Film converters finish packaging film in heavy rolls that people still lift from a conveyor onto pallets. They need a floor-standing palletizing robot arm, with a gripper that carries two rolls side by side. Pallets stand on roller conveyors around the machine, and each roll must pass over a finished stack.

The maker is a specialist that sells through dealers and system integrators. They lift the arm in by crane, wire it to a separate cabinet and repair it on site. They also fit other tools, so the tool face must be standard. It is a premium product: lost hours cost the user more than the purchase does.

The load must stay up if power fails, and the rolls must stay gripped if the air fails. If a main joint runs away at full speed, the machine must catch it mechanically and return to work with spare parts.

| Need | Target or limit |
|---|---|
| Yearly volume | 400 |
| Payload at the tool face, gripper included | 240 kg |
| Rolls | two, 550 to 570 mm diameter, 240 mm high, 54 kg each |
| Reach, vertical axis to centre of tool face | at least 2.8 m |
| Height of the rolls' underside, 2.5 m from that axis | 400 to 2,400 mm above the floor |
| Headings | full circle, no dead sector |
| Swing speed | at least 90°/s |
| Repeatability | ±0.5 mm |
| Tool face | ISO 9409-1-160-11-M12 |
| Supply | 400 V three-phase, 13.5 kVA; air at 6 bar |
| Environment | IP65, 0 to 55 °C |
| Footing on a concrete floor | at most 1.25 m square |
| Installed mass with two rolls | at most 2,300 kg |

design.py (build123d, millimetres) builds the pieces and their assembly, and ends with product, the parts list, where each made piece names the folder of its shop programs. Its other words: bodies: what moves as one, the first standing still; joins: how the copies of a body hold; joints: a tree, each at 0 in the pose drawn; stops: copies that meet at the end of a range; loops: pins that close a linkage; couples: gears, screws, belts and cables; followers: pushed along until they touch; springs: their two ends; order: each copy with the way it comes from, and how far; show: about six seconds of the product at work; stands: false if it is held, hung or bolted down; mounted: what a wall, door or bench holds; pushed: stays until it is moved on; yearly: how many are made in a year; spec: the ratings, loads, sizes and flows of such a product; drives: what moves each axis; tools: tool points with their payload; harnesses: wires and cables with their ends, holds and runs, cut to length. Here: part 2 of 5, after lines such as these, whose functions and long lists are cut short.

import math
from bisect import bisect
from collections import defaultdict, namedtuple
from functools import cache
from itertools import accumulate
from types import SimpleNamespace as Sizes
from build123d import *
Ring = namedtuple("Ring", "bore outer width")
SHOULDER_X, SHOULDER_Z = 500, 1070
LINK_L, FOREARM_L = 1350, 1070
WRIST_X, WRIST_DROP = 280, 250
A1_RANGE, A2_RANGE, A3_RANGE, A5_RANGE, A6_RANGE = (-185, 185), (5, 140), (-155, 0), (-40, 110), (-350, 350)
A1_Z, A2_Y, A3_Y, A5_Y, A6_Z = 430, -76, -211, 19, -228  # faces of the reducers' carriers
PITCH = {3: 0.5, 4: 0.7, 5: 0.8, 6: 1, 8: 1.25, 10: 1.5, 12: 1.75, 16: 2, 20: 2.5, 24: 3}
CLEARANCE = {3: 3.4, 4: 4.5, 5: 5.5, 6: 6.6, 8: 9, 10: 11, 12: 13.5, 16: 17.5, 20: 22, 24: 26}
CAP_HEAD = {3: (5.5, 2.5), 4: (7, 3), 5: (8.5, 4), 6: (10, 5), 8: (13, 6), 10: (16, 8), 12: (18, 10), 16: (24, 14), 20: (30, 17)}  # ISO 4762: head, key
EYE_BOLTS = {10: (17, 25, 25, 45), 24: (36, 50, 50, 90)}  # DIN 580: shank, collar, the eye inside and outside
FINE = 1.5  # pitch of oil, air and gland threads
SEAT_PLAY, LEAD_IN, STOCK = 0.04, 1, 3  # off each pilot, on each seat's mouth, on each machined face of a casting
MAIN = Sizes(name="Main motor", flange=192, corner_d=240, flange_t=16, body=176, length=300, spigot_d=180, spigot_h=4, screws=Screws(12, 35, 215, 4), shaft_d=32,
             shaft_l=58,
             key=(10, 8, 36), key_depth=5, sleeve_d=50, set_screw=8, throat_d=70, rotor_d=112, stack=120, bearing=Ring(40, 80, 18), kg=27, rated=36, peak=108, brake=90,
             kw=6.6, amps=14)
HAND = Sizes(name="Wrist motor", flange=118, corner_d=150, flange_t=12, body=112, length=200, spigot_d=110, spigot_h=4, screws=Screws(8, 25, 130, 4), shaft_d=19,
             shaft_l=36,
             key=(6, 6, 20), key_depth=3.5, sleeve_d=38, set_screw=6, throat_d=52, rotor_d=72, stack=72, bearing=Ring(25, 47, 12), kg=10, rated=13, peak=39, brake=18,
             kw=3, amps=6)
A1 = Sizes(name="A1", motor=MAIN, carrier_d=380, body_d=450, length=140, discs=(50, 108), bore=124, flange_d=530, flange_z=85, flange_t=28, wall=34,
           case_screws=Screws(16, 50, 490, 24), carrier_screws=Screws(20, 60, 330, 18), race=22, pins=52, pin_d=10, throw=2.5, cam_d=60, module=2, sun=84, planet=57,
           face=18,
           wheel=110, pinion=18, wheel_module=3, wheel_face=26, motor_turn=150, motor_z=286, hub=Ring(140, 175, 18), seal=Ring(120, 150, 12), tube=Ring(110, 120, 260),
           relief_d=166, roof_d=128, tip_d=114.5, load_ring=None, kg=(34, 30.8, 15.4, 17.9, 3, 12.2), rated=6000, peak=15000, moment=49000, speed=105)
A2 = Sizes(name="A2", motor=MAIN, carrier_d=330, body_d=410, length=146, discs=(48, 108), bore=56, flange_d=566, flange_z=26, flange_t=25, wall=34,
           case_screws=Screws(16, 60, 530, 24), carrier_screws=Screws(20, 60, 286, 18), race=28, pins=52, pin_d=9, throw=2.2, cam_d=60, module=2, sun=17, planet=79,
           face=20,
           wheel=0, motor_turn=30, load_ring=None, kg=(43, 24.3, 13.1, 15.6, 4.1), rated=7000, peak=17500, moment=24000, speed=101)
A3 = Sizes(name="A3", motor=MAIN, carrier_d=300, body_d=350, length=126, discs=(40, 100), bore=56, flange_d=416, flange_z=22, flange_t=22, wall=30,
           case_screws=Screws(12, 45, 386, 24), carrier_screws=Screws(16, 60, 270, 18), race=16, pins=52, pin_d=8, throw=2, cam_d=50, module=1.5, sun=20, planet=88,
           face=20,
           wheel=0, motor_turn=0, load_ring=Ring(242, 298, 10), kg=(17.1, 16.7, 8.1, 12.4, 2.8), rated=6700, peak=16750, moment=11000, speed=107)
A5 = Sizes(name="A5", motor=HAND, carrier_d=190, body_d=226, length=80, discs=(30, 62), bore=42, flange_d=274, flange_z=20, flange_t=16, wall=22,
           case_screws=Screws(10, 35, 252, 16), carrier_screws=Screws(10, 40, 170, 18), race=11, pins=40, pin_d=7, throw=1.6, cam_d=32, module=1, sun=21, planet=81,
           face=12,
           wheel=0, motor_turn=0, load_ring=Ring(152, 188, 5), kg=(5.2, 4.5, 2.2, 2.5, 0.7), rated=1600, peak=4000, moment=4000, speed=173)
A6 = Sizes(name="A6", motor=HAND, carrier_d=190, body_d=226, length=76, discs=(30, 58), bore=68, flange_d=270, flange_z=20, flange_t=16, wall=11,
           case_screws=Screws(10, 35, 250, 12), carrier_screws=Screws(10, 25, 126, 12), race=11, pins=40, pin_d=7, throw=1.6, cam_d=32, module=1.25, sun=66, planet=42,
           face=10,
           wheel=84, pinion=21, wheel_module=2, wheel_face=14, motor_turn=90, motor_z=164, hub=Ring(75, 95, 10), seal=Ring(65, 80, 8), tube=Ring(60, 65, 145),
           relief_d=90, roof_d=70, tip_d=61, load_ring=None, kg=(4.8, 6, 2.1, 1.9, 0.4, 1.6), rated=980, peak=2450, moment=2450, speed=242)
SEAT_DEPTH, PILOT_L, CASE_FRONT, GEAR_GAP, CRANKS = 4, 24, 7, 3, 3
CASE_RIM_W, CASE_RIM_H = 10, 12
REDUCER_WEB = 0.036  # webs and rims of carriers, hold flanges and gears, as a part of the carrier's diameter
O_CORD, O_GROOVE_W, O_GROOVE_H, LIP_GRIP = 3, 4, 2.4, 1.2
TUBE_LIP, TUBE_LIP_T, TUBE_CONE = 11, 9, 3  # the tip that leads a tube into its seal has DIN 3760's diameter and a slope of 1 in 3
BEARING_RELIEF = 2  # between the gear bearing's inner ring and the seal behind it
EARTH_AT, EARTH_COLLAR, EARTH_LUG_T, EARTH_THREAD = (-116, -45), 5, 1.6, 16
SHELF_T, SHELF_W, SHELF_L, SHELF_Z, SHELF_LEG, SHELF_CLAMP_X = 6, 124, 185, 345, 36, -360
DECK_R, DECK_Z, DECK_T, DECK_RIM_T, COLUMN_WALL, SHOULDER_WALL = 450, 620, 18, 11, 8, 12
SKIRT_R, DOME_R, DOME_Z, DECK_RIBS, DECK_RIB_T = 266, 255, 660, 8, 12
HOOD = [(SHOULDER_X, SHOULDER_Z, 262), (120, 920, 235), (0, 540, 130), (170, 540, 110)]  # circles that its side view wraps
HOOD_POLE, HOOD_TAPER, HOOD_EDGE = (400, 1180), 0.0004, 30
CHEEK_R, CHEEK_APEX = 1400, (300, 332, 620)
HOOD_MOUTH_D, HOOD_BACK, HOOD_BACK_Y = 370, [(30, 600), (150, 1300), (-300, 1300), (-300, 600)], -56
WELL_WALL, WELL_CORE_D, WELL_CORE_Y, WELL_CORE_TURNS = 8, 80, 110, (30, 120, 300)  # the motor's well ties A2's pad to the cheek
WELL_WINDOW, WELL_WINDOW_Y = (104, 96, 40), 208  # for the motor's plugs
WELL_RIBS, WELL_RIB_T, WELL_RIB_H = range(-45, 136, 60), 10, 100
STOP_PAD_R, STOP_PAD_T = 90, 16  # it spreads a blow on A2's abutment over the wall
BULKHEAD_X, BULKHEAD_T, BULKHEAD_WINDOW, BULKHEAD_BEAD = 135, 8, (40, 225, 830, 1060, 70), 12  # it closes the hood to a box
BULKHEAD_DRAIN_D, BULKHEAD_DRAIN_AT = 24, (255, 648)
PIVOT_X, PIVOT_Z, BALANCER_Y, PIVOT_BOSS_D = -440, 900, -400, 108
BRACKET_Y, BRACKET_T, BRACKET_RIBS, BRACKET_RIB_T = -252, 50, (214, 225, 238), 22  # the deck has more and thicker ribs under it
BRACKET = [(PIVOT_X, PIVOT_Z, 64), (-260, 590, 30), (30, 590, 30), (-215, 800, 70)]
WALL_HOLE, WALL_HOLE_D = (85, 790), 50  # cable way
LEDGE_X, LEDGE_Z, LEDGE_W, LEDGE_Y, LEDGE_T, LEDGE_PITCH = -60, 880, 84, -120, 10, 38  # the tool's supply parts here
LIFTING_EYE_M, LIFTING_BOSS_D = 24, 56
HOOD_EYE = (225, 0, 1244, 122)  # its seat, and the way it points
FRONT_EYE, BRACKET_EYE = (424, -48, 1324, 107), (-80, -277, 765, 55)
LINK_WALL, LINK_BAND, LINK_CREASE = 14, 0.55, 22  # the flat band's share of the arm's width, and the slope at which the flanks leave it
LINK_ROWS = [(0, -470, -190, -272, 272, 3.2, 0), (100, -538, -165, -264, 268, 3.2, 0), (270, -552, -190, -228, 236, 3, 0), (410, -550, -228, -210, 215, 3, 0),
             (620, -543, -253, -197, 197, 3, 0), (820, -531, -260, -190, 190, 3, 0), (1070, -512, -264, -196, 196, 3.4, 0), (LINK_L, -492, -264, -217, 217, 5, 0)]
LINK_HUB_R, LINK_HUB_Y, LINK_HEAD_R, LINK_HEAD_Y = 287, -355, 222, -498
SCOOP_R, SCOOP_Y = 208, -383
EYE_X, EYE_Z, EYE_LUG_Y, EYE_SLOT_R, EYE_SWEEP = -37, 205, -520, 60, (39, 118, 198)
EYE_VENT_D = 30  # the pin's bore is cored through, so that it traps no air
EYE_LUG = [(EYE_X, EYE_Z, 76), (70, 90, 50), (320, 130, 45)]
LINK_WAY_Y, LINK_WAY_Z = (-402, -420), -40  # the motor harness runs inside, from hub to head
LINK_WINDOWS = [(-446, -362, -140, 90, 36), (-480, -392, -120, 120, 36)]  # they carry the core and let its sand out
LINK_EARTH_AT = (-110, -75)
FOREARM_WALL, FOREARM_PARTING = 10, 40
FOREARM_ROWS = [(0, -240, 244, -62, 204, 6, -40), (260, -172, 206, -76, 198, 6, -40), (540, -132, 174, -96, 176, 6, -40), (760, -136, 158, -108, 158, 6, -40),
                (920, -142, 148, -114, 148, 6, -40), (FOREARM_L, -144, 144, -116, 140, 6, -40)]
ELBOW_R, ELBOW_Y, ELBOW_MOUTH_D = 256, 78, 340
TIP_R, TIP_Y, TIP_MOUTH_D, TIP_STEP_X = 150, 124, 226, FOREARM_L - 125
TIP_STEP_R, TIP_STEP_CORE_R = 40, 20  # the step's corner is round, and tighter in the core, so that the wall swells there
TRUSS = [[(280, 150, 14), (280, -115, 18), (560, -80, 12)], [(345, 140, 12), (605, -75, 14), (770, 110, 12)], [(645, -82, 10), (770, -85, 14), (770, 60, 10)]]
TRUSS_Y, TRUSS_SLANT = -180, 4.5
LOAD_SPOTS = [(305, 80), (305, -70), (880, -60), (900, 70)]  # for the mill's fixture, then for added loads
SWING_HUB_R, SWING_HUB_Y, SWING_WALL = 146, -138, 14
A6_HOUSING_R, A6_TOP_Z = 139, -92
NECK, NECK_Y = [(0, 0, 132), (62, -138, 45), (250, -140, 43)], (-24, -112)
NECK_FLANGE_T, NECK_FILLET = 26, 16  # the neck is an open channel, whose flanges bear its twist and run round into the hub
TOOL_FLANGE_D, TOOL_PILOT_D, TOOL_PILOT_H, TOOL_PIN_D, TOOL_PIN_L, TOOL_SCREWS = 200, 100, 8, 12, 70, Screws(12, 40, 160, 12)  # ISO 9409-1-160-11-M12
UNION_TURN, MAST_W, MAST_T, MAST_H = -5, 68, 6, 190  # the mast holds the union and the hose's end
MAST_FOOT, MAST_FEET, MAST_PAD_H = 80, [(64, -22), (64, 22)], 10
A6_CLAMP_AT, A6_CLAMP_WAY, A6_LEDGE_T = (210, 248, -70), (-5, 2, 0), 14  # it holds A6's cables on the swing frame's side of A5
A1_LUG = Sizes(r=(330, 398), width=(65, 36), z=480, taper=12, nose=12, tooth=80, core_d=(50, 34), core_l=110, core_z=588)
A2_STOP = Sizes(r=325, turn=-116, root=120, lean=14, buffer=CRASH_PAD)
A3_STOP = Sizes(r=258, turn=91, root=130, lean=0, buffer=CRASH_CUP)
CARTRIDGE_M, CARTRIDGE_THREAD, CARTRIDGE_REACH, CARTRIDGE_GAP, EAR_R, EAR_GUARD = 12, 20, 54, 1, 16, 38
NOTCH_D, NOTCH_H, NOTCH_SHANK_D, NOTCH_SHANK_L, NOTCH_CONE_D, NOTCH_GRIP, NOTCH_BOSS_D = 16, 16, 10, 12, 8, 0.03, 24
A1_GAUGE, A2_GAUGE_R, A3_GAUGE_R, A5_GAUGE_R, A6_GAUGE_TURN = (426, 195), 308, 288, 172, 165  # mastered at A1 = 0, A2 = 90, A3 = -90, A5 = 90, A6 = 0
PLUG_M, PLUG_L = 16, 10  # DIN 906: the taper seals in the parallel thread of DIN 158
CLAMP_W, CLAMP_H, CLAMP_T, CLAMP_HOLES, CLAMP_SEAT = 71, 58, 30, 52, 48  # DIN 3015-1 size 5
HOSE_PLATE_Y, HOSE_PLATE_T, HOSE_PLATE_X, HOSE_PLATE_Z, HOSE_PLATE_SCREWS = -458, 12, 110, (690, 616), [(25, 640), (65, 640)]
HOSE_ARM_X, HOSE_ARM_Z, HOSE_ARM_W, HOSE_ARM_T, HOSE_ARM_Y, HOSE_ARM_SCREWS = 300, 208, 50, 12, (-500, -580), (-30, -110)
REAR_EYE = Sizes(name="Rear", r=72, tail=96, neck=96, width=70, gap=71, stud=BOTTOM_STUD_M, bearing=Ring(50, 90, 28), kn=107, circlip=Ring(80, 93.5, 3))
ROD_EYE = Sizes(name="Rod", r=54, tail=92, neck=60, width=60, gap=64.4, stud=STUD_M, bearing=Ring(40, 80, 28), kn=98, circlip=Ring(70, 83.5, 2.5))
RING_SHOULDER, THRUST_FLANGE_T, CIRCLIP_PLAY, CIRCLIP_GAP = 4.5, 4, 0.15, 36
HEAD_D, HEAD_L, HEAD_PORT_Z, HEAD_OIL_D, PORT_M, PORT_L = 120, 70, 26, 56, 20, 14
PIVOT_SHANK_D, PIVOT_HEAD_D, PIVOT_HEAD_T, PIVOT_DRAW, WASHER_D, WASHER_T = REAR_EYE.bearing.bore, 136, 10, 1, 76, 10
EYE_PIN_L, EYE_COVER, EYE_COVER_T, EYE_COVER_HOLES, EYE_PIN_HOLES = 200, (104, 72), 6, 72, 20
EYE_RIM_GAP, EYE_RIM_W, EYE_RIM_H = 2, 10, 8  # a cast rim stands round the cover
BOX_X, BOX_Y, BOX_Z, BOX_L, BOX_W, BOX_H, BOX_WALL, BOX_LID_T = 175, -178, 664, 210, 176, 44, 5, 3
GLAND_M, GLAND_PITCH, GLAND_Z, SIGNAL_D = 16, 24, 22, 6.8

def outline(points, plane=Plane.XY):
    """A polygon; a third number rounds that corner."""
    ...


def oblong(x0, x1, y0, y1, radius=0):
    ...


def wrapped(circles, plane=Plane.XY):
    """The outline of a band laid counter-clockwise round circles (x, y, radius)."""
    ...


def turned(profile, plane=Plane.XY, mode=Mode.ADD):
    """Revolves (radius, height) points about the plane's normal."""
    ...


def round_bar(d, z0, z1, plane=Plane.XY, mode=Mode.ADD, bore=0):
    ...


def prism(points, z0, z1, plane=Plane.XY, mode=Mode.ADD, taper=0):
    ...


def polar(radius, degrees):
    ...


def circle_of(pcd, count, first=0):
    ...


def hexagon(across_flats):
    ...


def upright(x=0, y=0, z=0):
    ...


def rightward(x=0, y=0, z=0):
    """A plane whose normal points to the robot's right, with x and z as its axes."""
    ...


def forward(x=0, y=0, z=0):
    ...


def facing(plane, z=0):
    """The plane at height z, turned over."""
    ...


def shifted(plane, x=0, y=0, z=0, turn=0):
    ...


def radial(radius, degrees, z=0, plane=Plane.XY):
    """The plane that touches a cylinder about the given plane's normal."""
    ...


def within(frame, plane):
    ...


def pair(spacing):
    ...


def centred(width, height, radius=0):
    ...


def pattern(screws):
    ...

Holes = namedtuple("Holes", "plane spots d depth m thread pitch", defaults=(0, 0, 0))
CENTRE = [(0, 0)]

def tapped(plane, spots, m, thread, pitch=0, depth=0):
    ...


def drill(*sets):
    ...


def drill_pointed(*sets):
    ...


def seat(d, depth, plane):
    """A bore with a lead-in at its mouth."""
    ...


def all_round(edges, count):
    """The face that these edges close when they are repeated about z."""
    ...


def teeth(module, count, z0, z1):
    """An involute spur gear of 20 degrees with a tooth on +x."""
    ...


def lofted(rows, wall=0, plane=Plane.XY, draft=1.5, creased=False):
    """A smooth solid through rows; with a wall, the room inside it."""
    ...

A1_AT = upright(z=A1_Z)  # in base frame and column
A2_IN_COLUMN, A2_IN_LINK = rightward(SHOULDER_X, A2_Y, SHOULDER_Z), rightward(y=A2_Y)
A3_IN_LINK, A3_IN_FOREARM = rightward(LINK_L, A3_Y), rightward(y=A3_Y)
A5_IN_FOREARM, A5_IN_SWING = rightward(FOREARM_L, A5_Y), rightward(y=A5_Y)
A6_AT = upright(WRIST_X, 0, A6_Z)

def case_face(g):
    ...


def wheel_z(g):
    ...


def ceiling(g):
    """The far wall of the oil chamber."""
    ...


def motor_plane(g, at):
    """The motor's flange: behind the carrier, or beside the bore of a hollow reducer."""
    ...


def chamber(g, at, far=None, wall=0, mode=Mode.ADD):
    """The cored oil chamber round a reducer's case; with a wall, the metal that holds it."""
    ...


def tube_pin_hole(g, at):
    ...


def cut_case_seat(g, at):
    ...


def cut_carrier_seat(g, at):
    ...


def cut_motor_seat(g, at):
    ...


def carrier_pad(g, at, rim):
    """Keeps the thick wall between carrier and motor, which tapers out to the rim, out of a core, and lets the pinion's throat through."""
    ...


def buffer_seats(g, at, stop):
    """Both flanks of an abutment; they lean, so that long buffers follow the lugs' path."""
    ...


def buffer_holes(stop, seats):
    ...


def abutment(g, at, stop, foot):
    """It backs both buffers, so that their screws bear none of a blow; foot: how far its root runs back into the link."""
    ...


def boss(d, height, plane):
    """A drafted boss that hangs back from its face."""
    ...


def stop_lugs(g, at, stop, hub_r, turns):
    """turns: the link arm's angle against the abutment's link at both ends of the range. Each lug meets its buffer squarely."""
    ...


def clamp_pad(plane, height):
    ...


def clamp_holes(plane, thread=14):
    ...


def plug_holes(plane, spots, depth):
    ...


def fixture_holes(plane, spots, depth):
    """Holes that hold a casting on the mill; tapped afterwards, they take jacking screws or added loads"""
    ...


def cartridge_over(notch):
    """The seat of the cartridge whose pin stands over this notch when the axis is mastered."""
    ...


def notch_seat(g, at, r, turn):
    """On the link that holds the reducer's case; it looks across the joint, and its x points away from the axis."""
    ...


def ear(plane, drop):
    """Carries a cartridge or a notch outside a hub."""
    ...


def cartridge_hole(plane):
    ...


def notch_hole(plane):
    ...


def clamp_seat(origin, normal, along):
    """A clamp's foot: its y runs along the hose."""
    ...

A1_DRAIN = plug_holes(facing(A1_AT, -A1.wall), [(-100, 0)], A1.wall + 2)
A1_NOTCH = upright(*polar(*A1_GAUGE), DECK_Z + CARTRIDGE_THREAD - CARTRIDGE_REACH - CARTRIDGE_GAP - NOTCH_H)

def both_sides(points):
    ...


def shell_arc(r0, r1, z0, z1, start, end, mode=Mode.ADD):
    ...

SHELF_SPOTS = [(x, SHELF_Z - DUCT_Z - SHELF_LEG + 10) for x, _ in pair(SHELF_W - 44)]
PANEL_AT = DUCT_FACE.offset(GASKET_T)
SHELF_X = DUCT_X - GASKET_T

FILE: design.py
SHELF_CLAMP = clamp_seat((SHELF_CLAMP_X, -22, SHELF_Z), (0, 0, 1), (1, 0, 0))
SHELF_HOLES = [clamp_holes(SHELF_CLAMP, SHELF_T + 3)]


def make_cable_shelf():
    x, z, t = SHELF_X, SHELF_Z, SHELF_T
    with BuildPart() as shelf:
        prism([(x, z - SHELF_LEG), (x + t, z - SHELF_LEG), (x + t, z - t, t), (x + SHELF_L, z - t), (x + SHELF_L, z), (x, z, 2 * t)], -SHELF_W / 2, SHELF_W / 2,
              rightward())
        drill(Holes(PANEL_AT, SHELF_SPOTS, CLEARANCE[6], t), *SHELF_HOLES)
    return shelf.part


# ======== Rotating column

PIVOT_FACE = rightward(PIVOT_X, BALANCER_Y + REAR_EYE.gap / 2, PIVOT_Z)
PIVOT_GRIP = BRACKET_Y - PIVOT_FACE.origin.Y
BOX_AT = upright(BOX_X, BOX_Y, BOX_Z)
BOX_FEET = [(-50, -60), (-50, 60), (60, 60), (60, -60)]
RISER_CLAMP = clamp_seat((8, -CLAMP_H / 2 - 8, 1060), (0, 1, 0), (0, 0, 1))
BRACKET_CLAMPS = [clamp_seat((-330, BRACKET_Y, z), (0, 1, 0), (-1, 0, 0)) for z in (800, 724)]
A1_FILL = plug_holes(upright(-140, -120, DOME_Z), CENTRE, DOME_Z - A1_Z - ceiling(A1) + 2)
LIFTING_EYES = [radial(0, turn, 0, rightward(x, y, z)) for x, y, z, turn in (HOOD_EYE, FRONT_EYE, BRACKET_EYE)]
COLUMN_CARTRIDGES = [cartridge_over(A1_NOTCH), cartridge_over(notch_seat(A2, A2_IN_COLUMN, A2_GAUGE_R, 90))]
LEDGE = upright(LEDGE_X, LEDGE_Y, LEDGE_Z)
LEDGE_AIR, LEDGE_BUS = (shifted(LEDGE, *spot) for spot in pair(LEDGE_PITCH))
DECK_FIXTURE = fixture_holes(facing(Plane.XY, DECK_Z), [polar(415, turn) for turn in (70, 110, 160, 200, 250, 290)], DECK_T)
WALL_FIXTURE = [fixture_holes(A2_IN_COLUMN.offset(SEAT_DEPTH), circle_of(356, A2.carrier_screws.count), A2.wall)._replace(thread=30),
                fixture_holes(rightward(y=BRACKET_Y - BRACKET_T), [(-340, 870), (-180, 760)], BRACKET_T)]
COLUMN_JIG_HOLES = [DECK_FIXTURE, *WALL_FIXTURE, *buffer_holes(A2_STOP, buffer_seats(A2, A2_IN_COLUMN, A2_STOP)), tapped(BOX_AT, BOX_FEET, 6, 14), A1_FILL,
                    *(tapped(eye, CENTRE, LIFTING_EYE_M, 42) for eye in LIFTING_EYES),
                    tapped(LEDGE_AIR, CENTRE, PORT_M, LEDGE_T + 4, FINE), tapped(LEDGE_BUS, CENTRE, GLAND_M, LEDGE_T + 4, FINE),
                    tapped(rightward(y=HOSE_PLATE_Y), HOSE_PLATE_SCREWS, 10, 18), *map(clamp_holes, [RISER_CLAMP, *BRACKET_CLAMPS]),
                    cartridge_hole(COLUMN_CARTRIDGES[0]), cartridge_hole(COLUMN_CARTRIDGES[1])._replace(depth=EAR_GUARD + 1)]


def hood(wall=0):
    """The shoulder housing; with a wall, the room in it."""
    def side_view(y):
        f, (px, pz) = 1 - HOOD_TAPER * abs(y), HOOD_POLE
        return wrapped([(px + f * (x - px), pz + f * (z - pz), f * r - wall) for x, z, r in HOOD], rightward(y=y))

    with BuildPart() as body:
        loft([side_view(y) for y in (A2_Y - SEAT_DEPTH + SHOULDER_WALL * bool(wall), 0, CHEEK_APEX[1] + 10)], ruled=True)
        with Locations(Pos(CHEEK_APEX) * Pos(0, -CHEEK_R, 0)):
            Sphere(CHEEK_R - wall, mode=Mode.INTERSECT)
        fillet(body.faces().filter_by(GeomType.SPHERE).edges(), HOOD_EDGE - wall)
        split(bisect_by=upright(z=DECK_Z + 4))
    return body.part


@cache
def deck():
    """The turntable with its skirt, ribs and gear dome."""
    skirt_z, boss_r = A1_Z + case_face(A1), MAIN.corner_d / 2 + 2
    with BuildPart() as table:
        prism([(-DECK_R - 1, DECK_Z), (DECK_R + 1, DECK_Z), (DECK_R + 1, DECK_Z + DECK_RIM_T), (0, DECK_Z + DECK_T), (-DECK_R - 1, DECK_Z + DECK_RIM_T)], -DECK_R - 1,
              DECK_R + 1, forward())
        round_bar(2 * DECK_R, DECK_Z, DOME_Z, mode=Mode.INTERSECT)
        turned([(0, skirt_z), (SKIRT_R, skirt_z), (SKIRT_R, skirt_z + 42, 6), (SKIRT_R - 20, skirt_z + 54, 8), (SKIRT_R - 20, DECK_Z, 8), (DOME_R + 25, DECK_Z),
                (DOME_R + 25, DECK_Z + 8), (100, DOME_Z), (A1.hub.outer / 2, DOME_Z + BEARING_RELIEF), (0, DOME_Z + BEARING_RELIEF)])
        for turn in sorted({*range(0, 360, 360 // DECK_RIBS), *BRACKET_RIBS}):
            rib = Plane((0, 0, 0), x_dir=(*polar(1, turn), 0), z_dir=(*polar(1, turn - 90), 0))
            t = BRACKET_RIB_T if turn in BRACKET_RIBS else DECK_RIB_T
            prism([(SKIRT_R - 26, skirt_z + 8), (SKIRT_R + 10, skirt_z + 8), (DECK_R - 15, DECK_Z + 2), (SKIRT_R - 26, DECK_Z + 2)], -t / 2, t / 2, rib)
        round_bar(2 * boss_r, 0, A1_Z + A1.motor_z - DECK_Z - 4, motor_plane(A1, A1_AT))
        boss(40, 30, A1_FILL.plane)
    return table.part


def stop_horn():
    """The lug under the deck that pushes the trailing stop, and the tooth that leads its blow into the skirt."""
    lug, top = A1_LUG, DECK_Z + 8
    spread = (top - lug.z) * math.tan(math.radians(lug.taper))
    with BuildPart() as horn:
        loft([outline(both_sides([(width / 2, lug.z, lug.nose), (width / 2 + spread, top)]), forward(-r)) for r, width in zip(lug.r, lug.width)], ruled=True)
        prism(oblong(-lug.tooth / 2, lug.tooth / 2, A1_Z + case_face(A1) + 8, top, 3), -1, lug.r[0] - SKIRT_R + 26, forward(-lug.r[0]))
    return horn.part


@cache
def column_skin():
    stop, horn = abutment(A2, A2_IN_COLUMN, A2_STOP, 4), stop_horn()
    with BuildPart() as skin:
        extrude(wrapped(BRACKET, rightward(y=BRACKET_Y)), BRACKET_T)
        fillet(skin.faces().filter_by(Plane.XZ).edges(), 8)
        split(bisect_by=upright(z=DECK_Z + 2))
        round_bar(PIVOT_BOSS_D, 0, 10 - PIVOT_GRIP, PIVOT_FACE)
        add(deck())
        add(hood())
        add(horn)
        add(stop)
        boss(2 * EAR_R, CARTRIDGE_THREAD - 2, COLUMN_CARTRIDGES[0])
        ear(COLUMN_CARTRIDGES[1], A2_GAUGE_R - HOOD[0][2] + 6)
        prism(centred(EAR_GUARD, EAR_GUARD, 2), 0, -EAR_GUARD, COLUMN_CARTRIDGES[1])
        prism(oblong(-LEDGE_W / 2, LEDGE_W / 2, -20, A2_Y - LEDGE_Y + 4, 6), 0, -LEDGE_T, LEDGE)
        for eye in LIFTING_EYES:
            boss(LIFTING_BOSS_D, 30, eye)
        for x, y in BOX_FEET:
            boss(22, BOX_Z - DECK_Z - 6, shifted(BOX_AT, x, y))
        prism(oblong(5, 85, DECK_Z + 2, DECK_Z + 38, 6), 0, -50, rightward(y=HOSE_PLATE_Y))
    return skin.part


def shoulder_webs():
    """What stiffens the hood inside: the motor's well with its ribs, the bulkhead with a bead round its window, and a rib and a pad behind the abutment."""
    at, r, (y0, y1, z0, z1, corner), bead = A2_IN_COLUMN, HOOD_MOUTH_D / 2, BULKHEAD_WINDOW, BULKHEAD_BEAD
    with BuildPart() as webs:
        round_bar(HOOD_MOUTH_D + 2 * WELL_WALL, 0, -460, at)
        for turn in WELL_CORE_TURNS:
            round_bar(WELL_CORE_D, -20, 20, radial(r, turn, A2_Y - WELL_CORE_Y, at), Mode.SUBTRACT)
        prism(centred(*WELL_WINDOW), -20, 20, radial(r, A2.motor_turn + 180, A2_Y - WELL_WINDOW_Y, at), Mode.SUBTRACT)
        for turn in WELL_RIBS:
            prism(oblong(r, 2 * r, -WELL_RIB_T / 2, WELL_RIB_T / 2), 0, -WELL_RIB_H, shifted(at, turn=turn))
        behind = shifted(at, *polar(A2_STOP.r, A2_STOP.turn), turn=A2_STOP.turn)
        prism(centred(1.5 * WELL_RIB_T, 700), 0, -WELL_RIB_H, behind)
        turned([(0, 0), (STOP_PAD_R + 2 * STOP_PAD_T, 0), (STOP_PAD_R, -STOP_PAD_T), (0, -STOP_PAD_T)], behind)
        split(bisect_by=forward(BULKHEAD_X + 1))
        prism(oblong(A2_Y, DECK_R, DECK_Z, 2 * SHOULDER_Z), 0, BULKHEAD_T, forward(BULKHEAD_X))
        prism(oblong(y0 - bead, y1 + bead, z0 - bead, z1 + bead, corner + bead), -bead / 2, BULKHEAD_T + bead / 2, forward(BULKHEAD_X))
        prism(oblong(*BULKHEAD_WINDOW), -bead, BULKHEAD_T + bead, forward(BULKHEAD_X), Mode.SUBTRACT)
        round_bar(BULKHEAD_DRAIN_D, 0, BULKHEAD_T, forward(BULKHEAD_X, *BULKHEAD_DRAIN_AT), Mode.SUBTRACT)
    return webs.part


@cache
def column_room():
    motor, webs = motor_plane(A1, A1_AT), shoulder_webs()
    with BuildPart() as room:
        add(hood(COLUMN_WALL))
        add(webs, mode=Mode.SUBTRACT)
        prism(HOOD_BACK, 0, -DECK_R, rightward(y=HOOD_BACK_Y))
        add(deck(), mode=Mode.SUBTRACT)
        split(bisect_by=upright(z=DECK_Z + DECK_RIM_T))
        turned([(0, -A2.wall), (HOOD_MOUTH_D / 2, -A2.wall, 6), (HOOD_MOUTH_D / 2, -460), (0, -460)], A2_IN_COLUMN)
        round_bar(MAIN.throat_d, -A2.wall - 10, 30, A2_IN_COLUMN)
        for eye in LIFTING_EYES[:2]:
            round_bar(LIFTING_BOSS_D, 0, -LIFTING_BOSS_D, eye, Mode.SUBTRACT)
        prism(centred(CLAMP_W + 6, CLAMP_T + 6, 6), 0, A2_Y - RISER_CLAMP.origin.Y, RISER_CLAMP, Mode.SUBTRACT)
        round_bar(WALL_HOLE_D, 40, 110, rightward(WALL_HOLE[0], 0, WALL_HOLE[1]))
        chamber(A1, A1_AT)
        (mouth, floor), back = A1_LUG.core_d, forward(-A1_LUG.r[1], 0, A1_LUG.core_z)
        turned([(0, -20), (mouth / 2, -20), (mouth / 2, 0), (floor / 2, A1_LUG.core_l, 10), (0, A1_LUG.core_l)], back)
        round_bar(A1.roof_d, ceiling(A1) - 5, DOME_Z - A1_Z + 10, A1_AT)
        turned([(0, -10), (MAIN.throat_d / 2, -10), (MAIN.throat_d / 2, 20), (88, 20, 10), (88, 74, 10), (MAIN.throat_d / 2, 74),
                (MAIN.throat_d / 2, A1.motor_z - wheel_z(A1) + 6),
                (0, A1.motor_z - wheel_z(A1) + 6)], motor)
    return room.part


def make_rotating_column():
    with BuildPart() as column:
        add(column_skin())
        add(column_room(), mode=Mode.SUBTRACT)
        cut_case_seat(A1, A1_AT)
        cut_motor_seat(A1, A1_AT)
        cut_carrier_seat(A2, A2_IN_COLUMN)
        cut_motor_seat(A2, A2_IN_COLUMN)
        drill(Holes(PIVOT_FACE, CENTRE, PIVOT_SHANK_D, PIVOT_GRIP), *COLUMN_JIG_HOLES)
    return column.part


# ======== Link arm

EYE_FACE = rightward(EYE_X, EYE_LUG_Y, EYE_Z)
EYE_BORE, EYE_COVER_AT = Holes(EYE_FACE, CENTRE, ROD_EYE.bearing.bore, EYE_PIN_L + 1), shifted(EYE_FACE, turn=-50)
EYE_GAP = ROD_EYE.width / 2 + 3
LINK_HOSE_CLAMPS = [clamp_seat((x, y, 0), (0, -1, 0), (1, 0, 0)) for x, y in ((216, -556), (1020, -524))]
LINK_WAY_CLAMPS = [clamp_seat((x, y + CLAMP_H / 2, LINK_WAY_Z), (0, -1, 0), (1, 0, 0)) for x, y in zip((-45, LINK_L - 160), LINK_WAY_Y)]
LINK_PLUGS = [plug_holes(rightward(y=LINK_HUB_Y), [(-160, 30), (-70, -145)], A2_Y - ceiling(A2) - LINK_HUB_Y + 2),
              plug_holes(rightward(LINK_L, SCOOP_Y), [(100, -105), (-100, 105)], A3_Y - ceiling(A3) - SCOOP_Y + 8)]
LINK_NOTCHES = [notch_seat(A2, A2_IN_LINK, A2_GAUGE_R, 0), notch_seat(A3, A3_IN_LINK, A3_GAUGE_R, 180)]
LINK_EARTH = shifted(rightward(y=LINK_HUB_Y), *LINK_EARTH_AT, 12)
LINK_JIG_HOLES = [*LINK_PLUGS, tapped(EYE_COVER_AT, pair(EYE_COVER_HOLES), 8, 18), tapped(LINK_EARTH, CENTRE, 8, EARTH_THREAD + 2), *map(clamp_holes, LINK_WAY_CLAMPS),
                  *(clamp_holes(plane, 28) for plane in LINK_HOSE_CLAMPS)]


def rod_slot(wall=0):
    """The room that the counterbalance's rod sweeps."""
    circles = [(EYE_X, EYE_Z, EYE_SLOT_R + wall), *((EYE_X + polar(400, turn)[0], EYE_Z + polar(400, turn)[1], EYE_SLOT_R + wall) for turn in EYE_SWEEP)]
    extrude(wrapped(circles, rightward(y=LINK_HUB_Y + wall)), LINK_HUB_Y - BALANCER_Y + EYE_GAP + 2 * wall, mode=Mode.SUBTRACT)


def eye_rim():
    with BuildPart() as rim:
        with BuildSketch(EYE_COVER_AT):
            for out, mode in ((EYE_RIM_GAP + EYE_RIM_W, Mode.ADD), (EYE_RIM_GAP, Mode.SUBTRACT)):
                SlotOverall(*(size + 2 * out for size in EYE_COVER), mode=mode)
        extrude(amount=EYE_RIM_H, both=True)
        fillet(rim.faces().sort_by(Axis.Y)[0].edges(), 4)
    return rim.part


@cache
def link_skin():
    hub_l, head_l, rim = A2_Y - LINK_HUB_Y, A3_Y - LINK_HEAD_Y, eye_rim()
    with BuildPart() as skin:
        extrude(wrapped(EYE_LUG, rightward(y=BALANCER_Y)), BALANCER_Y - EYE_LUG_Y)
        fillet(skin.faces().sort_by(Axis.Y)[0].edges(), 18)
        add(rim)
        add(lofted(LINK_ROWS, creased=True))
        turned([(0, case_face(A2)), (LINK_HUB_R, case_face(A2)), (LINK_HUB_R - 6, hub_l, 32), (0, hub_l)], shifted(A2_IN_LINK, turn=180))
        turned([(0, case_face(A3)), (LINK_HEAD_R, case_face(A3)), (LINK_HEAD_R, head_l, 8), (0, head_l)], A3_IN_LINK)
        rod_slot()
        boss(76, 20, rightward(EYE_X, BALANCER_Y + EYE_GAP, EYE_Z))
        stop_lugs(A2, A2_IN_LINK, A2_STOP, LINK_HUB_R, A2_RANGE)
        stop_lugs(A3, A3_IN_LINK, A3_STOP, LINK_HEAD_R, [-limit for limit in A3_RANGE[::-1]])
        extrude(wrapped([(0, 0, NOTCH_BOSS_D / 2), (-30, 0, EAR_R)], LINK_NOTCHES[0]), -74)
        boss(NOTCH_BOSS_D, 14, LINK_NOTCHES[1])
        boss(NOTCH_BOSS_D, 14, LINK_EARTH)
        for plane in [*LINK_HOSE_CLAMPS, LINK_WAY_CLAMPS[0]]:
            clamp_pad(plane, 22)
    return skin.part


@cache
def link_room():
    wall, hub_l, scoop = LINK_WALL, A2_Y - LINK_HUB_Y, rightward(LINK_L, SCOOP_Y)
    with BuildPart() as room:
        add(lofted(LINK_ROWS, wall, creased=True))
        prism(centred(1400, 800), wall + 2, LINK_L - 90, forward(), Mode.INTERSECT)
        turned([(0, case_face(A2) + 5), (LINK_HUB_R - wall, case_face(A2) + 5), (LINK_HUB_R - 6 - wall, hub_l - wall, 24), (0, hub_l - wall)],
               shifted(A2_IN_LINK, turn=180))
        chamber(A2, A2_IN_LINK, wall=wall, mode=Mode.SUBTRACT)
        round_bar(2 * (SCOOP_R + wall), -200, 250, scoop, Mode.SUBTRACT)
        rod_slot(wall + 4)
        round_bar(2 * (EYE_LUG[0][2] - 17), EYE_LUG_Y - BALANCER_Y, -27, EYE_FACE)
        round_bar(80, 0, -EYE_PIN_L - 18, EYE_FACE, Mode.SUBTRACT)
        for x, z in LINK_PLUGS[0].spots:
            round_bar(34, ceiling(A2), hub_l, shifted(A2_IN_LINK, x, z), Mode.SUBTRACT)
        turned([(0, 0), (SCOOP_R, 0, 14), (SCOOP_R, 200), (0, 200)], scoop)
        prism(oblong(*LINK_WINDOWS[0]), -15, 40, forward())
        prism(oblong(*LINK_WINDOWS[1]), -40, 70, forward(LINK_L - SCOOP_R))
        round_bar(EYE_VENT_D, -EYE_PIN_L - 30, 20, EYE_FACE)
        prism(centred(CLAMP_W + 6, CLAMP_T + 4, 6), 0, -20, LINK_WAY_CLAMPS[1], Mode.SUBTRACT)
        chamber(A2, A2_IN_LINK)
        chamber(A3, A3_IN_LINK)
        turned([(0, case_face(A3) + 38), (LINK_HEAD_R - 24, case_face(A3) + 38, 8), (LINK_HEAD_R - 24, ceiling(A3), 8), (0, ceiling(A3))], A3_IN_LINK)
    return room.part

def make_link_arm():
    with BuildPart() as arm:
        add(link_skin())
        add(link_room(), mode=Mode.SUBTRACT)
        cut_case_seat(A2, A2_IN_LINK)
        cut_case_seat(A3, A3_IN_LINK)
        drill(*LINK_JIG_HOLES)
        drill_pointed(EYE_BORE, *map(notch_hole, LINK_NOTCHES))
        seat(EYE_BORE.d, 2 * LEAD_IN, EYE_FACE)
    return arm.part


# ======== Forearm

TRUSS_FLOOR = Plane((0, TRUSS_Y, 0), x_dir=(*polar(1, TRUSS_SLANT), 0), z_dir=(*polar(1, TRUSS_SLANT - 90), 0))
HOSE_ARM_AT = upright(HOSE_ARM_X, 0, HOSE_ARM_Z)
FOREARM_CLAMPS = [clamp_seat((720, -40, 168), (0, 0, 1), (2, 1, 0)), clamp_seat((830, -162, 30), (0, -1, 0), (3, 0, -1)), clamp_seat((480, 97, 10), (0, 1, 0), (5, 0, 1))]
FOREARM_CARTRIDGES = [cartridge_over(notch_seat(A3, A3_IN_FOREARM, A3_GAUGE_R, 270)), cartridge_over(notch_seat(A5, A5_IN_FOREARM, A5_GAUGE_R, 90))]
FOREARM_FIXTURE = [tapped(rightward(y=-168), LOAD_SPOTS, 8, 66), tapped(facing(rightward(y=TIP_Y)), [(x, -z) for x, z in LOAD_SPOTS], 8, 62)]
FOREARM_JIG_HOLES = [*FOREARM_FIXTURE, *buffer_holes(A3_STOP, buffer_seats(A3, A3_IN_FOREARM, A3_STOP)), tapped(HOSE_ARM_AT, [(0, y) for y in HOSE_ARM_SCREWS], 10, 26),
                     *map(cartridge_hole, FOREARM_CARTRIDGES), *map(clamp_holes, FOREARM_CLAMPS)]


def tip_step(wall=0):
    """The half of the tip that the swing frame takes."""
    round_bar(2 * (TIP_R + 4 + wall), SEAT_DEPTH - wall, 300, A5_IN_FOREARM, Mode.SUBTRACT)
    x, y = TIP_STEP_X - wall, A5_Y - SEAT_DEPTH + wall
    prism([(x, y, TIP_STEP_CORE_R if wall else TIP_STEP_R), (x, -300), (FOREARM_L + 200, -300), (FOREARM_L + 200, y)], -200, 200, mode=Mode.SUBTRACT)


def forearm_body(wall=0):
    right, mid = -A3_Y + SEAT_DEPTH - wall, -FOREARM_PARTING
    add(lofted(FOREARM_ROWS, wall, Plane.XZ))
    turned([(0, right), (ELBOW_R - 8 - wall, right, 24 - wall), (ELBOW_R - wall, mid), (ELBOW_R - 1 - wall, wall - ELBOW_Y, 28 - wall), (0, wall - ELBOW_Y)],
           shifted(rightward(), turn=180))
    turned([(0, 0), (TIP_R - 1 - wall, 0), (TIP_R - wall, mid), (TIP_R - 3 - wall, wall - TIP_Y, 28 - wall), (0, wall - TIP_Y)], rightward(FOREARM_L))
    tip_step(wall)


@cache
def forearm_skin():
    stop = abutment(A3, A3_IN_FOREARM, A3_STOP, 100)
    with BuildPart() as skin:
        forearm_body()
        for pocket in TRUSS:
            prism(pocket, 0, 60, TRUSS_FLOOR, Mode.SUBTRACT, -7)
        add(stop)
        for plane, drop in zip(FOREARM_CARTRIDGES, (A3_GAUGE_R - ELBOW_R + 14, A5_GAUGE_R - TIP_R + 2)):
            ear(plane, drop)
        prism(oblong(-HOSE_ARM_W / 2, HOSE_ARM_W / 2, HOSE_ARM_SCREWS[1] - 20, HOSE_ARM_SCREWS[0] + 20, 8), 0, -30, HOSE_ARM_AT, taper=-6)
        for plane in FOREARM_CLAMPS:
            clamp_pad(plane, 20)
    return skin.part


@cache
def forearm_room():
    with BuildPart() as room:
        forearm_body(FOREARM_WALL)
        prism(oblong(TRUSS[0][0][0] - 14, TRUSS[2][1][0] + 14, -300, 300), -FOREARM_WALL, 100, TRUSS_FLOOR, Mode.SUBTRACT)
        round_bar(ELBOW_MOUTH_D, -100, A3_Y - ELBOW_Y - 30, A3_IN_FOREARM)
        round_bar(TIP_MOUTH_D, -50, A5_Y - TIP_Y - 30, A5_IN_FOREARM)
        carrier_pad(A3, A3_IN_FOREARM, ELBOW_R)
        carrier_pad(A5, A5_IN_FOREARM, TIP_R + FOREARM_WALL)
        for side in (-1, 1):  # gussets under the abutment
            gusset = within(shifted(A3_IN_FOREARM, turn=A3_STOP.turn), rightward(y=side * (A3_STOP.root / 2 - FOREARM_WALL)))
            prism([(A3.carrier_d / 2, 0), (ELBOW_R, 0), (ELBOW_R, -130), (A3.carrier_d / 2, -A3.wall + 2)], -FOREARM_WALL, FOREARM_WALL, gusset, Mode.SUBTRACT)
    return room.part


def make_forearm():
    with BuildPart() as arm:
        add(forearm_skin())
        add(forearm_room(), mode=Mode.SUBTRACT)
        for g, at in ((A3, A3_IN_FOREARM), (A5, A5_IN_FOREARM)):
            cut_carrier_seat(g, at)
            cut_motor_seat(g, at)
        drill(*FOREARM_JIG_HOLES)
    return arm.part


# ======== Swing frame and tool flange

SWING_CLAMP = clamp_seat((215, -146, -135), (0, -1, 0), (1, 0, 0))
A6_CLAMP = clamp_seat(A6_CLAMP_AT, (0, 0, 1), A6_CLAMP_WAY)
SWING_PLUGS = [plug_holes(rightward(y=SWING_HUB_Y), [(0, -92), (85, 35)], SWING_WALL + 6), plug_holes(upright(WRIST_X, 0, A6_TOP_Z), [(10, -85), (86, 52)], 30)]
A5_NOTCH, A6_NOTCH = notch_seat(A5, A5_IN_SWING, A5_GAUGE_R, 0), radial(TOOL_FLANGE_D / 2, A6_GAUGE_TURN, 12)  # on the swing frame, on the tool flange
SWING_CARTRIDGE = cartridge_over(within(upright(WRIST_X, 0, -WRIST_DROP), A6_NOTCH))
UNION_AT = shifted(upright(WRIST_X, 0, A6_TOP_Z + MAST_PAD_H), turn=UNION_TURN)
SWING_JIG_HOLES = [*SWING_PLUGS, cartridge_hole(SWING_CARTRIDGE), clamp_holes(SWING_CLAMP), clamp_holes(A6_CLAMP, A6_LEDGE_T + 3), tapped(UNION_AT, MAST_FEET, 8, 16)]


@cache
def swing_skin():
    hub_l, top, out = A5_Y - SWING_HUB_Y, A6_TOP_Z - A6_Z, TOOL_FLANGE_D / 2 + NOTCH_H + CARTRIDGE_GAP + CARTRIDGE_REACH
    with BuildPart() as skin:
        extrude(wrapped(NECK, rightward(y=NECK_Y[0])), NECK_Y[0] - NECK_Y[1])
        fillet(skin.faces().sort_by(Axis.Y)[0].edges(), 24)
        turned([(0, case_face(A5)), (SWING_HUB_R, case_face(A5)), (SWING_HUB_R - 4, hub_l, 30), (0, hub_l)], shifted(A5_IN_SWING, turn=150))
        turned([(0, case_face(A6)), (A6_HOUSING_R, case_face(A6)), (A6_HOUSING_R, top, 18), (0, top)], A6_AT)
        turned([(0, 0), (HAND.corner_d / 2 + 2, 0), (HAND.corner_d / 2 + 2, 32, 12), (38, 92, 12), (0, 92)], motor_plane(A6, A6_AT))
        clamp_pad(SWING_CLAMP, 45)
        root = A6_CLAMP.to_local_coords(motor_plane(A6, A6_AT).origin)
        extrude(wrapped([(root.X, root.Y, HAND.spigot_d / 2), *((x, y, 0.7 * CLAMP_T) for x, y in pair(CLAMP_HOLES)[::-1])], A6_CLAMP), -A6_LEDGE_T)
        boss(NOTCH_BOSS_D, 24, A5_NOTCH)
        prism(oblong(A6.bore / 2 + 6, MAST_FOOT, -MAST_W / 2, MAST_W / 2, 4), 0, -MAST_PAD_H - 1, UNION_AT)
        prism([(A6_HOUSING_R - 6, 90), (out, 50), (out, -EAR_R + 2, 3), (out - CARTRIDGE_THREAD, -EAR_R + 2, 3), (out - CARTRIDGE_THREAD, 50, 6), (A6_HOUSING_R - 6, 50)],
              -EAR_R, EAR_R, within(shifted(upright(WRIST_X, 0, SWING_CARTRIDGE.origin.Z), turn=A6_GAUGE_TURN), rightward()))
    return skin.part


@cache
def swing_room():
    with BuildPart() as room:
        extrude(wrapped([(x, z, r - NECK_FLANGE_T) for x, z, r in NECK], rightward(y=NECK_Y[0] + 4)),
                NECK_Y[0] - NECK_Y[1] + 4 - SWING_WALL)  # the neck is open to the left
        round_bar(2 * SWING_HUB_R - 10, 0, 200, shifted(A5_IN_SWING, turn=180), Mode.SUBTRACT)
        fillet(room.edges().filter_by(Axis.Y).sort_by_distance((0, 0, 0))[:2], NECK_FILLET)
        round_bar(2 * A6_HOUSING_R + 2, 0, A6_TOP_Z - A6_Z + 1, A6_AT, Mode.SUBTRACT)
        chamber(A5, A5_IN_SWING, A5_Y - SWING_HUB_Y - SWING_WALL)
        chamber(A6, A6_AT)
        round_bar(A6.roof_d, ceiling(A6) - 5, A6.motor_z + 20, A6_AT)
        round_bar(HAND.throat_d, -20, A6.motor_z - wheel_z(A6) + 5, motor_plane(A6, A6_AT))
    return room.part


def make_swing_frame():
    with BuildPart() as frame:
        add(swing_skin())
        add(swing_room(), mode=Mode.SUBTRACT)
        cut_case_seat(A5, A5_IN_SWING)
        cut_case_seat(A6, A6_AT)
        cut_motor_seat(A6, A6_AT)
        drill(*SWING_JIG_HOLES)
        drill_pointed(notch_hole(A5_NOTCH))
    return frame.part


TOOL_FLANGE_T = WRIST_DROP + A6_Z
TOOL_PIN, *TOOL_SPOTS = circle_of(TOOL_SCREWS.pcd, TOOL_SCREWS.count)
TOOL_FACE, A6_IN_TOOL = facing(Plane.XY), upright(z=TOOL_FLANGE_T)
TOOL_FLANGE_HOLES = [tapped(TOOL_FACE, TOOL_SPOTS, TOOL_SCREWS.m, TOOL_FLANGE_T + 4), Holes(TOOL_FACE, [TOOL_PIN], TOOL_PIN_D, TOOL_FLANGE_T),
                     Holes(TOOL_FACE, pattern(A6.carrier_screws), CLEARANCE[10], TOOL_FLANGE_T),
                     Holes(TOOL_FACE, pattern(A6.carrier_screws), 18, TOOL_FLANGE_T - A6.wall)]


def tool_flange_profile():
    bore, pilot, r, pocket, t, c = A6.tube.bore / 2, TOOL_PILOT_D / 2, TOOL_FLANGE_D / 2, A6.carrier_d / 2, TOOL_FLANGE_T, LEAD_IN
    return [(pilot + c, 0), (r - c, 0), (r, c), (r, t + SEAT_DEPTH), (pocket + c, t + SEAT_DEPTH), (pocket, t + SEAT_DEPTH - c), (pocket, t), (bore, t),
            (bore, TOOL_PILOT_H), (pilot, TOOL_PILOT_H), (pilot, c)]


def make_tool_flange():
    with BuildPart() as flange:
        turned(tool_flange_profile())
        drill(*TOOL_FLANGE_HOLES)
        drill_pointed(notch_hole(A6_NOTCH), tube_pin_hole(A6, A6_IN_TOOL))
    return flange.part


# ======== Standard parts

@cache
def cap_screw(m, length):
    head, key = CAP_HEAD[m]
    with BuildPart() as screw:
        turned([(0, -length), (m / 2 - 0.5, -length), (m / 2, 0.5 - length), (m / 2, 0), (head / 2, 0), (head / 2, 0.9 * m), (head / 2 - 0.1 * m, m), (0, m)])
        prism(hexagon(key), 0.45 * m, m, mode=Mode.SUBTRACT)
    return screw.part


@cache
def hexagon_bolt(m, length):
    with BuildPart() as bolt:
        turned([(0, -length), (m / 2 - 0.6, -length), (m / 2, 0.6 - length), (m / 2, 0), (0, 0)])
        prism(hexagon(1.5 * m), 0, 0.625 * m)
    return bolt.part


def hexagon_nut(m, height, across=0):
    with BuildPart() as nut:
        prism(hexagon(across or 1.5 * m), 0, height)
        round_bar(m, 0, height, mode=Mode.SUBTRACT)
    return nut.part


@cache
def set_screw(m):
    with BuildPart() as screw:
        turned([(0, -m), (m / 4, -m), (m / 2, -0.8 * m), (m / 2, 0), (0, 0)])
        prism(hexagon(m / 2), -m / 2, 0, mode=Mode.SUBTRACT)
    return screw.part


@cache
def sleeve(size, edge=0.4):
    """A bush, washer or, with no bore, a pin."""
    r0, r1, h = size.bore / 2, size.outer / 2, size.width
    with BuildPart() as ring:
        turned([(r0, 0), (r1 - edge, 0), (r1, edge), (r1, h - edge), (r1 - edge, h), (r0, h)])
    return ring.part


def oversize(size, grip):
    return size._replace(outer=size.outer + grip)


@cache
def bearing_ring(size, outer):
    """The inner ring carries the row of balls"""
    r0, r1, h = size.bore / 2, size.outer / 2, size.width
    pitch, ball = (r0 + r1) / 2, 0.28 * (r1 - r0)
    with BuildPart() as ring:
        turned(oblong(pitch + ball / 2, r1, 0, h) if outer else oblong(r0, pitch - ball / 2, 0, h))
        with Locations((0, 0, h / 2)):
            Torus(pitch, ball + 0.03 * outer, mode=Mode.SUBTRACT if outer else Mode.ADD)
    return ring.part


@cache
def spherical_ring(size, outer):
    """A ring of a self-aligning bearing, about its middle; the inner one carries both rows of rollers"""
    half, race = size.width / 2, size.outer / 2 - size.width / 8
    with BuildPart() as ring:
        if outer:
            round_bar(size.outer, -half, half)
            Sphere(race + 0.03, mode=Mode.SUBTRACT)
        else:
            Sphere(race)
            round_bar(size.outer, -0.75 * half, 0.75 * half, mode=Mode.INTERSECT)
            round_bar(size.bore + 2 * RING_SHOULDER, -half, half)
            round_bar(size.bore, -half, half, mode=Mode.SUBTRACT)
    return ring.part


@cache
def circlip(size):
    """As it sits in its groove, with the holes for the pliers."""
    r, eye = size.bore / 2 + 1, CIRCLIP_GAP / 2 + 7
    with BuildPart() as ring:
        shell_arc(size.bore / 2, size.outer / 2, 0, size.width, CIRCLIP_GAP / 2, 360 - CIRCLIP_GAP / 2)
        for side in (-1, 1):
            round_bar(8, 0, size.width, upright(*polar(r, side * eye)))
            round_bar(3, 0, size.width, upright(*polar(r, side * eye)), Mode.SUBTRACT)
    return ring.part


@cache
def lip_seal(size):
    """The lip is drawn free, within its shaft."""
    r0, r1, h = size.bore / 2, size.outer / 2, size.width
    with BuildPart() as seal:
        turned([(r0 + 2, 0), (r1, 0), (r1, h), (r1 - 2, h), (r1 - 2, 2), (r0 + 3.5, 2), (r0 + 2.5, h - 1), (r0, h - 1), (r0 - LIP_GRIP, h - 2), (r0 - LIP_GRIP, h - 3)])
    return seal.part


@cache
def o_ring(bore):
    """The cord is drawn free; its groove squeezes it by a fifth."""
    with BuildPart() as ring:
        with Locations((0, 0, O_GROOVE_H / 2)):
            Torus((bore + O_CORD) / 2, O_CORD / 2)
    return ring.part


def o_groove(bore, plane):
    round_bar(bore + 2 * O_GROOVE_W, 0, O_GROOVE_H, plane, Mode.SUBTRACT, bore)


def fitting(m, thread, across, collar, profile=(), bore=0):
    """A threaded stud to -z, a hexagon, and a round body above it."""
    with BuildPart() as body:
        round_bar(m, -thread, 0)
        prism(hexagon(across), 0, collar)
        if profile:
            turned([(0, collar), *profile, (0, profile[-1][1])])
        if bore:
            round_bar(bore, -thread, 400, mode=Mode.SUBTRACT)
    return body.part


def make_oil_plug():
    with BuildPart() as plug:  # the taper of 1 in 16 is drawn parallel
        turned([(0, -PLUG_L), (PLUG_M / 2 - 1, -PLUG_L), (PLUG_M / 2, 1 - PLUG_L), (PLUG_M / 2, 0), (0, 0)])
        prism(hexagon(8), -5, 0, mode=Mode.SUBTRACT)
    return plug.part


def make_gauge_cartridge():
    r, tip = CARTRIDGE_M / 2, -CARTRIDGE_REACH
    with BuildPart() as cartridge:  # its sprung pin, which the gauge pushes 6 mm out, is drawn in one with it
        turned([(0, tip), (2, tip + 3), (2, tip + 8), (4.5, tip + 8), (4.5, -CARTRIDGE_THREAD), (r, -CARTRIDGE_THREAD), (r, 0), (10, 0), (10, 14), (13, 14), (13, 40, 3),
                (0, 40)])
        prism(hexagon(22), 0, 11)
    return cartridge.part


def notch_profile():
    shank, r = (NOTCH_SHANK_D + NOTCH_GRIP) / 2, NOTCH_D / 2
    return [(0, -NOTCH_SHANK_L), (shank - 0.5, -NOTCH_SHANK_L), (shank, 1.5 - NOTCH_SHANK_L), (shank, 0), (r, 0), (r, NOTCH_H - 1), (r - 1, NOTCH_H),
            (NOTCH_CONE_D / 2, NOTCH_H), (0, NOTCH_H - NOTCH_CONE_D / 2)]


def make_reference_notch():
    """The axis is at its mastering angle where the cartridge's pin sinks deepest into the cone"""
    with BuildPart() as notch:
        turned(notch_profile())
    return notch.part


def rubber_buffer(b):
    bore, sink = CLEARANCE[b.m] / 2, CAP_HEAD[b.m][0] / 2 + 1
    with BuildPart() as buffer:
        turned([(bore, 0), (b.d / 2, 0), (b.d / 2, b.h, 6), (sink, b.h), (sink, b.grip), (bore, b.grip)])
    return buffer.part


def eye_bolt(m):
    shank, collar, bore, outer = EYE_BOLTS[m]
    with BuildPart() as eye:
        turned([(0, -shank), (m / 2, -shank), (m / 2, 0), (collar / 2, 0), (0.44 * collar, 0.28 * collar), (0, 0.28 * collar)])
        with Locations(rightward(z=outer / 2 + 1)):
            Torus((outer + bore) / 4, (outer - bore) / 4)
    return eye.part


def pipe_clamp(bore):
    with BuildPart() as clamp:
        prism([(-CLAMP_W / 2, 0), (CLAMP_W / 2, 0), (CLAMP_W / 2, CLAMP_H, 6), (-CLAMP_W / 2, CLAMP_H, 6)], -CLAMP_T / 2, CLAMP_T / 2, rightward())
        round_bar(bore, -CLAMP_T, CLAMP_T, rightward(z=CLAMP_H / 2), Mode.SUBTRACT)
        drill(Holes(upright(z=CLAMP_H), pair(CLAMP_HOLES), CLEARANCE[6], CLAMP_H), Holes(upright(z=CLAMP_H), pair(CLAMP_HOLES), 11, CLAMP_H - CLAMP_SEAT))
    return clamp.part


# ======== Cycloidal reducers

def main_bearing(g):
    return Ring(g.carrier_d, g.carrier_d + 2 * g.race, g.race + 2)


def output_seal(g):
    return Ring(g.carrier_d, g.carrier_d + 2 * g.race, 8)


def pin_r(g):
    return (g.carrier_d + g.race) / 2 + 2


def crank_r(g):
    return g.module * (g.sun + g.planet) / 2


def cam_turn(g):
    """A quarter of a lobe: so the second disc is the first one turned over."""
    return 90 / (g.pins - 1)


def carrier_grip(g):
    return g.wall + (g.load_ring.width if g.load_ring else 0)


def carrier_threads(g):
    s, reach = g.carrier_screws, g.carrier_screws.length - carrier_grip(g)
    return tapped(facing(Plane.XY), pattern(s), s.m, reach + 1.6 * PITCH[s.m], depth=reach + 2 * PITCH[s.m])


def load_ring(g):
    size, s = g.load_ring, g.carrier_screws
    with BuildPart() as ring:
        round_bar(size.outer, 0, size.width, bore=size.bore)
        drill(Holes(upright(z=size.width), pattern(s), CLEARANCE[s.m], size.width))
    return ring.part


def journal(g):
    """Diameter of a crank's journals, and where they begin."""
    return 0.7 * g.cam_d, carrier_threads(g).depth + 2


def carrier_o_ring(g):
    return {"A1": 230, "A6": 92}.get(g.name, g.motor.throat_d + 20)


def posts(g, z0, z1, room=0, mode=Mode.ADD):
    r = max(crank_r(g), 0.36 * g.carrier_d)
    with BuildSketch(Plane.XY.offset(z0)) as kidneys:
        for k in range(CRANKS):
            SlotArc(Edge.make_circle(r, start_angle=120 * k + 44, end_angle=120 * k + 76), 0.8 * g.cam_d + 2 * room)
    extrude(kidneys.sketch, z1 - z0, dir=(0, 0, 1), mode=mode)


@cache
def pocketed_rim():
    """The rim of A2's case, with a pocket for each screw's head."""
    s, r = A2.case_screws, A2.flange_d / 2
    with BuildPart() as rim:
        turned([(r - CASE_RIM_W, A2.flange_z), (r - CASE_RIM_W, A2.flange_z - CASE_RIM_H), (r, A2.flange_z - CASE_RIM_H, 3), (r, A2.flange_z)])
        with BuildSketch():
            with PolarLocations(r, s.count, 180 / s.count):
                SlotCenterToCenter(2 * r - s.pcd, 2 * s.m)
        extrude(amount=A2.flange_z, mode=Mode.SUBTRACT)
    return rim.part


def reducer_case(g):
    rim = pocketed_rim()
    race, r, (a, b), z0, z1 = main_bearing(g).outer / 2, (g.body_d - SEAT_PLAY) / 2, g.discs, g.flange_z, case_face(g)
    with BuildPart() as case:
        turned([(race, CASE_FRONT), (r, CASE_FRONT), (r, z0), (g.flange_d / 2, z0), (g.flange_d / 2, z1), (r, z1), (r, g.length - 1), (r - 1, g.length), (race, g.length),
                (race, b), (pin_r(g), b), (pin_r(g), a), (race, a)])
        with BuildSketch(Plane.XY.offset(a)):
            with PolarLocations(pin_r(g), g.pins, cam_turn(g)):
                Circle(g.pin_d / 2)
        extrude(amount=b - a)
        if g is A2:
            add(rim)
        o_groove(g.body_d, facing(Plane.XY, z1))
        drill(Holes(upright(z=z1), pattern(g.case_screws), CLEARANCE[g.case_screws.m], g.flange_t))
    return case.part


def web_t(g):
    return round(REDUCER_WEB * g.carrier_d)


def cored_out(g, r, z0, z1):
    """The hollow of a cast carrier or hold flange, between its hub, its posts and the cranks' bosses."""
    with BuildPart() as hollow:
        round_bar(2 * r, z0, z1, bore=(g.hub.bore if g.wheel else g.bore) + web_t(g))
        drill(Holes(upright(z=z1), circle_of(2 * crank_r(g), CRANKS), journal(g)[0] + 1.5 * web_t(g), z1 - z0))
        posts(g, z0, z1, mode=Mode.SUBTRACT)
    return hollow.part


def reducer_carrier(g):
    r, (a, b), (d, start), s = g.carrier_d / 2, g.discs, journal(g), g.carrier_screws
    hollows = [] if g is A6 else [cored_out(g, (s.pcd - s.m - web_t(g)) / 2, web_t(g), a), cored_out(g, r - web_t(g), start + 2, a)]
    with BuildPart() as carrier:
        turned([(g.bore / 2, 0), (r - 1, 0), (r - SEAT_PLAY / 2, 1), (r - SEAT_PLAY / 2, SEAT_DEPTH + 1), (r, SEAT_DEPTH + 2), (r, a), (g.bore / 2, a)])
        for hollow in hollows:
            add(hollow, mode=Mode.SUBTRACT)
        posts(g, a, b)
        drill(carrier_threads(g), Holes(upright(z=a), circle_of(2 * crank_r(g), CRANKS), d + SEAT_PLAY, a - start + SEAT_PLAY))
        o_groove(carrier_o_ring(g), Plane.XY)
        if g.wheel:
            round_bar(g.tube.outer + 2 * TUBE_LIP + SEAT_PLAY, 0, TUBE_LIP_T, mode=Mode.SUBTRACT)
        if g is A1:
            drill(Holes(upright(z=a), A1_DRAIN.spots, 12, a))
    return carrier.part


def hold_flange(g):
    b, shoulder = g.discs[1], g.discs[1] + main_bearing(g).width
    hollow = cored_out(g, g.carrier_d / 2 - web_t(g), b + web_t(g), g.length)
    with BuildPart() as flange:
        turned([(g.bore / 2, b), (g.carrier_d / 2, b), (g.carrier_d / 2, shoulder), (g.carrier_d / 2 + 3, shoulder), (g.carrier_d / 2 + 3, g.length),
                (g.bore / 2, g.length)])
        add(hollow, mode=Mode.SUBTRACT)
        drill(Holes(upright(z=g.length), circle_of(2 * crank_r(g), CRANKS), journal(g)[0] + SEAT_PLAY, g.length - b))
        if g.wheel:
            drill(Holes(upright(z=g.length), CENTRE, g.hub.bore + SEAT_PLAY, g.hub.width + SEAT_PLAY))
    return flange.part


def disc_t(g):
    return (g.discs[1] - g.discs[0]) / 2


def cycloid_disc(g):
    def flank(t):
        r, e, n = pin_r(g), g.throw, g.pins
        path = Vector(r * math.cos(t) - e * math.cos(n * t), r * math.sin(t) - e * math.sin(n * t))
        outward = Vector(r * math.cos(t) - e * n * math.cos(n * t), r * math.sin(t) - e * n * math.sin(n * t)).normalized()
        return (path - outward * (g.pin_d / 2 + 0.15)).rotate(Axis.Z, cam_turn(g))

    lobes, half = g.pins - 1, disc_t(g) / 2 - 0.5
    with BuildPart() as disc:
        with BuildSketch():
            add(all_round([Edge.make_spline([flank(math.tau * (0.5 + i / 12) / lobes) for i in range(13)])], lobes))
            Circle(g.bore / 2 + g.throw + 1, mode=Mode.SUBTRACT)
            with PolarLocations(crank_r(g), CRANKS):
                Circle((g.cam_d + SEAT_PLAY) / 2, mode=Mode.SUBTRACT)
        extrude(amount=half, both=True)
        posts(g, -half, half, g.throw + 1, Mode.SUBTRACT)
    return disc.part


def crankshaft(g):
    (d, start), a, t = journal(g), g.discs[0], disc_t(g)
    with BuildPart() as crank:
        round_bar(d, start, g.length + GEAR_GAP)
        round_bar(g.cam_d, a + 0.05, a + t, upright(g.throw))
        round_bar(g.cam_d, a + t, a + 2 * t - 0.05, upright(-g.throw))
        teeth(g.module, g.planet, g.length + GEAR_GAP, g.length + GEAR_GAP + g.face)
        round_bar(g.module * g.planet - 2 * web_t(g), g.face / 2, g.face, upright(z=g.length + GEAR_GAP), Mode.SUBTRACT, d + web_t(g))
    return crank.part


def centre_gear(g):
    with BuildPart() as gear:
        round_bar(g.hub.bore, g.length - g.hub.width, ceiling(g) + g.hub.width - 1)
        round_bar(g.hub.bore + 4, g.length + GEAR_GAP, ceiling(g))
        teeth(g.module, g.sun, g.length + GEAR_GAP, g.length + GEAR_GAP + g.face)
        teeth(g.wheel_module, g.wheel, wheel_z(g), wheel_z(g) + g.wheel_face)
        round_bar(g.wheel_module * g.wheel - 2 * web_t(g), g.wheel_face / 2, g.wheel_face, upright(z=wheel_z(g)), Mode.SUBTRACT, g.hub.bore + web_t(g))
        round_bar(g.bore, 0, 2 * g.length, mode=Mode.SUBTRACT)
    return gear.part


def tube_o_ring(g):
    return g.tube.outer + 2 * (TUBE_LIP - O_GROOVE_W)


def guide_tube_profile(g):
    r0, r1, h, rebate, tip = g.tube.bore / 2, g.tube.outer / 2, g.tube.width, tube_o_ring(g) / 2, g.tip_d / 2
    return [(r0, 0), (rebate, 0), (rebate, O_GROOVE_H), (r1 + TUBE_LIP, O_GROOVE_H), (r1 + TUBE_LIP, TUBE_LIP_T), (r1, TUBE_LIP_T), (r1, h - TUBE_CONE * (r1 - tip)),
            (tip, h), (r0, h)]
